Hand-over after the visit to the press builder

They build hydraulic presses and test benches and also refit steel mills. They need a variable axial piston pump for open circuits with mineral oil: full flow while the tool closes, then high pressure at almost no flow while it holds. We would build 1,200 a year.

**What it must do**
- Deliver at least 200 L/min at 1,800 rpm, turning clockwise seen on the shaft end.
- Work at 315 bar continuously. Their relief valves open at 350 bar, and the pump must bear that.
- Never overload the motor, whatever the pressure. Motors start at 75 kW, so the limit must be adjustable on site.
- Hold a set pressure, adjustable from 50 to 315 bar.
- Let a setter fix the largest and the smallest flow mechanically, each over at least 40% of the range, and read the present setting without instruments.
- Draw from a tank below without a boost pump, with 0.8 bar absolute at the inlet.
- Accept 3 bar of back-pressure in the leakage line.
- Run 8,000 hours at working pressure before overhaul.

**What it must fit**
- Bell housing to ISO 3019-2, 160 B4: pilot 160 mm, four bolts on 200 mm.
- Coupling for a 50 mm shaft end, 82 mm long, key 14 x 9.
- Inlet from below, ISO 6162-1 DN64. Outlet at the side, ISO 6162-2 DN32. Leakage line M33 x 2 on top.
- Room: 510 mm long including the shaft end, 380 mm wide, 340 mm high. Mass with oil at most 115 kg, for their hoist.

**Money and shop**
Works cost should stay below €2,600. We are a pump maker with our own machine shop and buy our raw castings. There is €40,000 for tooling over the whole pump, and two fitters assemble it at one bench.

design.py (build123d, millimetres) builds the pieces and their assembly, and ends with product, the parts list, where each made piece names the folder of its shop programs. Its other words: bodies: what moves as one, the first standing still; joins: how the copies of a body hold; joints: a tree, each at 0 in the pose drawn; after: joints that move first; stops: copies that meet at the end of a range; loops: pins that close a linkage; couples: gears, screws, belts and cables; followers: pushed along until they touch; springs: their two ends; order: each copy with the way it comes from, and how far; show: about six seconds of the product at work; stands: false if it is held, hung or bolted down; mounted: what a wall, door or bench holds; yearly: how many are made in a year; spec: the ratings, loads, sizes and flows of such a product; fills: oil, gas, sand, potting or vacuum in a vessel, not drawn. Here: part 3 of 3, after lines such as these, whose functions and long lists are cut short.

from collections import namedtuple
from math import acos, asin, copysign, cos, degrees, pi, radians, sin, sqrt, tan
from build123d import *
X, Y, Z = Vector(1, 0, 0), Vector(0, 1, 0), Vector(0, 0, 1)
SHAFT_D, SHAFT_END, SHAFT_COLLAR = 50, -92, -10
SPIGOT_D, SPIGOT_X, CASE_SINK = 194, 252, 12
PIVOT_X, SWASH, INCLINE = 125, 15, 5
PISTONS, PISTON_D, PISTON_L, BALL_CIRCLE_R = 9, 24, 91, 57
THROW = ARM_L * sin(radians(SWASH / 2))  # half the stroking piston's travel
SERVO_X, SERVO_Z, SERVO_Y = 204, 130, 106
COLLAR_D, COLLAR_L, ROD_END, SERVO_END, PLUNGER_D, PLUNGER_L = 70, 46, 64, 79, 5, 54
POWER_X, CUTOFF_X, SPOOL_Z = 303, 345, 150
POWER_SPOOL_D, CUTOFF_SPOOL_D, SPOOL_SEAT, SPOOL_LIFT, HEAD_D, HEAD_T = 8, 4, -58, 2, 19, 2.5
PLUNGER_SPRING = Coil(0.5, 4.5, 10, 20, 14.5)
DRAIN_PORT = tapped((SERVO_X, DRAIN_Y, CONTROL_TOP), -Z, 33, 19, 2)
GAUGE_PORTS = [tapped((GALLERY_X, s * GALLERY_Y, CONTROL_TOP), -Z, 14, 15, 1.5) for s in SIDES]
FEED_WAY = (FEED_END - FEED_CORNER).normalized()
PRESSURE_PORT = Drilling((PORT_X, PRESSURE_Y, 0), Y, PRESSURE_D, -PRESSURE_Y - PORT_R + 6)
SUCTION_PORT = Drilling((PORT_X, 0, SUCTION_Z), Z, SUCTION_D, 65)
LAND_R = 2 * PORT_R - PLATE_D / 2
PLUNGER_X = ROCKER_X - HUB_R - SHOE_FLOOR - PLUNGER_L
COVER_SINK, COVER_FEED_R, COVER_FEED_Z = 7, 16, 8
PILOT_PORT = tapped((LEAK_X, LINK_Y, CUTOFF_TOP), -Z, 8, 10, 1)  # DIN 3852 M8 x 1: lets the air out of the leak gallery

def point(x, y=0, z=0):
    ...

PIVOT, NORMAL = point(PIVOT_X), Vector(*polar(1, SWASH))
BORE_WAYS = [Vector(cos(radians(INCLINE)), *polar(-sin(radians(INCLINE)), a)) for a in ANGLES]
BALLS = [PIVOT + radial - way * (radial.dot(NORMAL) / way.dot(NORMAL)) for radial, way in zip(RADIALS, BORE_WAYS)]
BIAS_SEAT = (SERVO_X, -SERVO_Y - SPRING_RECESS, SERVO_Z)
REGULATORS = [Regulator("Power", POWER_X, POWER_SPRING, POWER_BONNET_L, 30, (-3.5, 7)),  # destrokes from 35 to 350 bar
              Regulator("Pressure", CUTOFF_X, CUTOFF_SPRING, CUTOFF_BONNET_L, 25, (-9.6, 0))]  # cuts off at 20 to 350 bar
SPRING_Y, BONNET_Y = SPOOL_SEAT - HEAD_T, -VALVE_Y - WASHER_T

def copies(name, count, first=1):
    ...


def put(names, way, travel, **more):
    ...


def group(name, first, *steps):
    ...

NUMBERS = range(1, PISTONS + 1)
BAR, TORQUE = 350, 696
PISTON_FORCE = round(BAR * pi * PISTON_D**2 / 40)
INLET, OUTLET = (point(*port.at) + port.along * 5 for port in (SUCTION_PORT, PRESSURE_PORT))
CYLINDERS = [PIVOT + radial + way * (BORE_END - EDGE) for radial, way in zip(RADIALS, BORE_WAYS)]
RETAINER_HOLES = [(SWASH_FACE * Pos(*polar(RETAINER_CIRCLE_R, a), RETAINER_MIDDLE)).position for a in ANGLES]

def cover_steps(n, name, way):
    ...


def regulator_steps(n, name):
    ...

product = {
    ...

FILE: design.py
    "springs": [
        {"copy": "Bias spring-1", "from": ["frame", point(*BIAS_SEAT)], "to": ["stroking piston", point(SERVO_X, THROW - ROD_END, SERVO_Z)]},
        {"copy": "Plunger spring-1", "from": ["stroking piston", point(PLUNGER_X - PLUNGER_SPRING.fitted, THROW, SERVO_Z)], "to": ["plunger", point(PLUNGER_X, THROW, SERVO_Z)]},
        *[{"copy": f"{r.name} spring-1", "from": [f"seat {n}", point(r.x, SPRING_Y - r.spring.fitted, SPOOL_Z)],
           "to": [f"{r.name.lower()} spool", point(r.x, SPRING_Y, SPOOL_Z)]} for n, r in enumerate(REGULATORS, 1)],
    ],
    "order": [
        {"put": ["Housing-1"]},
        # Orifices and the bearing, dial and pointer screws go in with threadlocker
        put(copies("Shell pin", 4), X, 230), put(copies("Cradle bearing", 2), X, 220), put(copies("Bearing screw", 4), X, 230), put("Gallery plug-1", -Y, 15),
        *cover_steps(2, "Far cover", Y),
        put("Stroking piston-1", -Y, 210), put("Bias spring-1", -Y, 60),
        *cover_steps(1, "Near cover", -Y),
        group("cradle", "Cradle-1", put("Slide block-1", Z, 20)),
        {"put": ["@cradle"], "path": [[22, 0, 0], [0, 0, -13], [200, 0, 0]]},
        group("shaft", "Shaft-1", put(["Front bearing inner-1", "Front bearing outer-1"], -X, 130), put("Shaft circlip-1", -X, 110)),
        put("@shaft", -X, 290),
        group("carrier", "Seal carrier-1", put("Lip seal-1", X, 20), put("Carrier O-ring-1", X, 15)),
        put("@carrier", -X, 110), put("Carrier circlip-1", -X, 100), put("Key-1", Y, 15),
        *[group(f"piston {n}", f"Piston-{n}", put(f"Slipper-{n}", -NORMAL, 25)) for n in NUMBERS],
        group("pistons", "Retainer-1", *[{"put": [f"@piston {n}"], "path": [hole - way * 7 - ball, -way * PISTON_L]}
                                         for n, hole, ball, way in zip(NUMBERS, RETAINER_HOLES, BALLS, BORE_WAYS)]),
        # The retainer is held square to the barrel, and the pistons swivel and float in it to follow their bores
        group("rotary group", "Barrel-1", put("Barrel spring-1", -X, 60), put("Ball guide-1", -X, 30), put("@pistons", -X, 110)),
        put("@rotary group", X, 190),
        group("port block", "Port block-1", put(["Rear bearing inner-1", "Rear bearing outer-1"], -X, 25), put("Plate pin-1", -X, 15), put("Valve plate-1", -X, 15),
              put("Case O-ring-1", -X, 25), put("Gallery plug-2", -FEED_WAY, 30), put("Small plug-4", -Z, 70)),
        put("Gallery O-ring-1", X, 10), put("@port block", X, 40), put(copies("Case screw", 4), X, 110),
        group("rear cover", "Rear cover-1", put("Rear O-ring-1", -X, 15)), put("@rear cover", X, 20), put(copies("Rear screw", 4), X, 30),
        group("plunger", "Plunger-1", put("Plunger shoe-1", X, 10)), put("Plunger spring-1", X, 80), put("@plunger", X, 70),
        group("power valve", "Power valve body-1", put("Rocker-1", -X, 60), put("Rocker pin-1", Z, 80), put("Pivot plug-1", Z, 15),
              *regulator_steps(1, "Power"), put("Window O-ring-1", -X, 10)),
        put(copies("Gallery O-ring", 2, 2), X, 10), put("@power valve", X, 110), put(copies("Power valve screw", 4), X, 100),
        group("pressure valve", "Pressure valve body-1", put("Gallery plug-3", Y, 15), put("Gallery plug-4", Z, 15),
              put(["Damping orifice-1", "Bleed orifice-1"], -X, 10), *regulator_steps(2, "Pressure")),
        put(copies("Gallery O-ring", 5, 6), X, 10), put("@pressure valve", X, 40), put(copies("Pressure valve screw", 2), X, 50),
        group("indicator", "Indicator spindle-1", put("Spindle O-ring-1", -Z, 45)),
        put("@indicator", Z, 110), put("Dial-1", Z, 60), put(copies("Dial screw", 4), Z, 70), put("Pointer-1", Z, 60), put("Pointer screw-1", Z, 60),
        put(["Small plug-1", "Large plug-1"], -Y, 25), put("Large plug-2", -Z, 30),
        put(["Small plug-2", "Small plug-3", "Vent plug-1", "Drain cap-1", "Pilot cap-1"], Z, 25),
    ],
    "show": [{"move": {"shaft": 720, "stroke": -1, "rocker": 0}, "seconds": 2.4, "steady": True},
             {"move": {"shaft": 1080, "stroke": -THROW, "rocker": 3}, "seconds": 1.2, "steady": True},
             {"move": {"shaft": 1440, "stroke": -2 * THROW, "rocker": 0, "pressure spool": SPOOL_LIFT}, "seconds": 1.2, "steady": True},
             {"move": {"shaft": 1800, "stroke": 0, "rocker": 0, "pressure spool": 0}, "seconds": 1.2, "steady": True}],
    "fills": [{"in": "Housing-1", "of": "mineral oil", "litres": 4}],
    "stands": False,
    "mounted": ["Housing-1"],
    "spec": {
        "size": [460, 372, 309], "grams": 104000, "watts": 131000,  # with oil; at full flow and full pressure
        "mates": [["Shaft-1", "keyed shaft 50", point(SHAFT_END), -X], ["Housing-1", "PCD 200", point(0), -X], ["Housing-1", "ISO 3019-2 160 B4 flange", point(0), -X],
                  ["Port block-1", "ISO 6162-2 DN32 port", point(*PRESSURE_PORT.at), -Y], ["Port block-1", "ISO 6162-1 DN64 port", point(*SUCTION_PORT.at), -Z],
                  ["Housing-1", "M33x2", point(*DRAIN_PORT.at), Z], ["Housing-1", "M14x1.5", point(*GAUGE_PORTS[0].at), Z],
                  ["Pressure valve body-1", "M8x1", point(*PILOT_PORT.at), Z]],
        "work": [{"drive": "shaft", "by": "motor", "out": "piston 1", "travel": 30.5, "newtons": PISTON_FORCE, "rated": TORQUE * 1000},
                 {"drive": "stroke", "by": "fluid", "out": "swash", "travel": SWASH}],
        # The port block's force is that of five pistons under pressure
        "loads": [{"joint": "shaft", "newton_metres": TORQUE}, {"in": "Housing-1", "bar": 4},
                  *[{"in": f"{name}-1", "bar": BAR} for name in ("Barrel", "Port block", "Near cover", "Far cover")],
                  {"on": "Shaft-1", "newtons": round(PISTONS / 2 * PISTON_FORCE * tan(radians(SWASH))), "way": Y, "at": PIVOT},
                  {"on": "Port block-1", "newtons": 5 * PISTON_FORCE, "way": X, "at": point(SPIGOT_X, 0, LAND_R)}],
        "flows": [{"of": "mineral oil", "bar": 1, "in": INLET, "out": CYLINDERS[7], "bore": 10},
                  {"of": "mineral oil", "bar": BAR, "in": CYLINDERS[2], "out": OUTLET, "bore": 10},
                  {"of": "mineral oil", "bar": BAR, "in": OUTLET, "out": point(SERVO_X + COVER_FEED_R, SERVO_Y - 3, SERVO_Z),
                   "open": {"pressure spool": SPOOL_LIFT}, "shut": {"pressure spool": 0}}],
    },
}
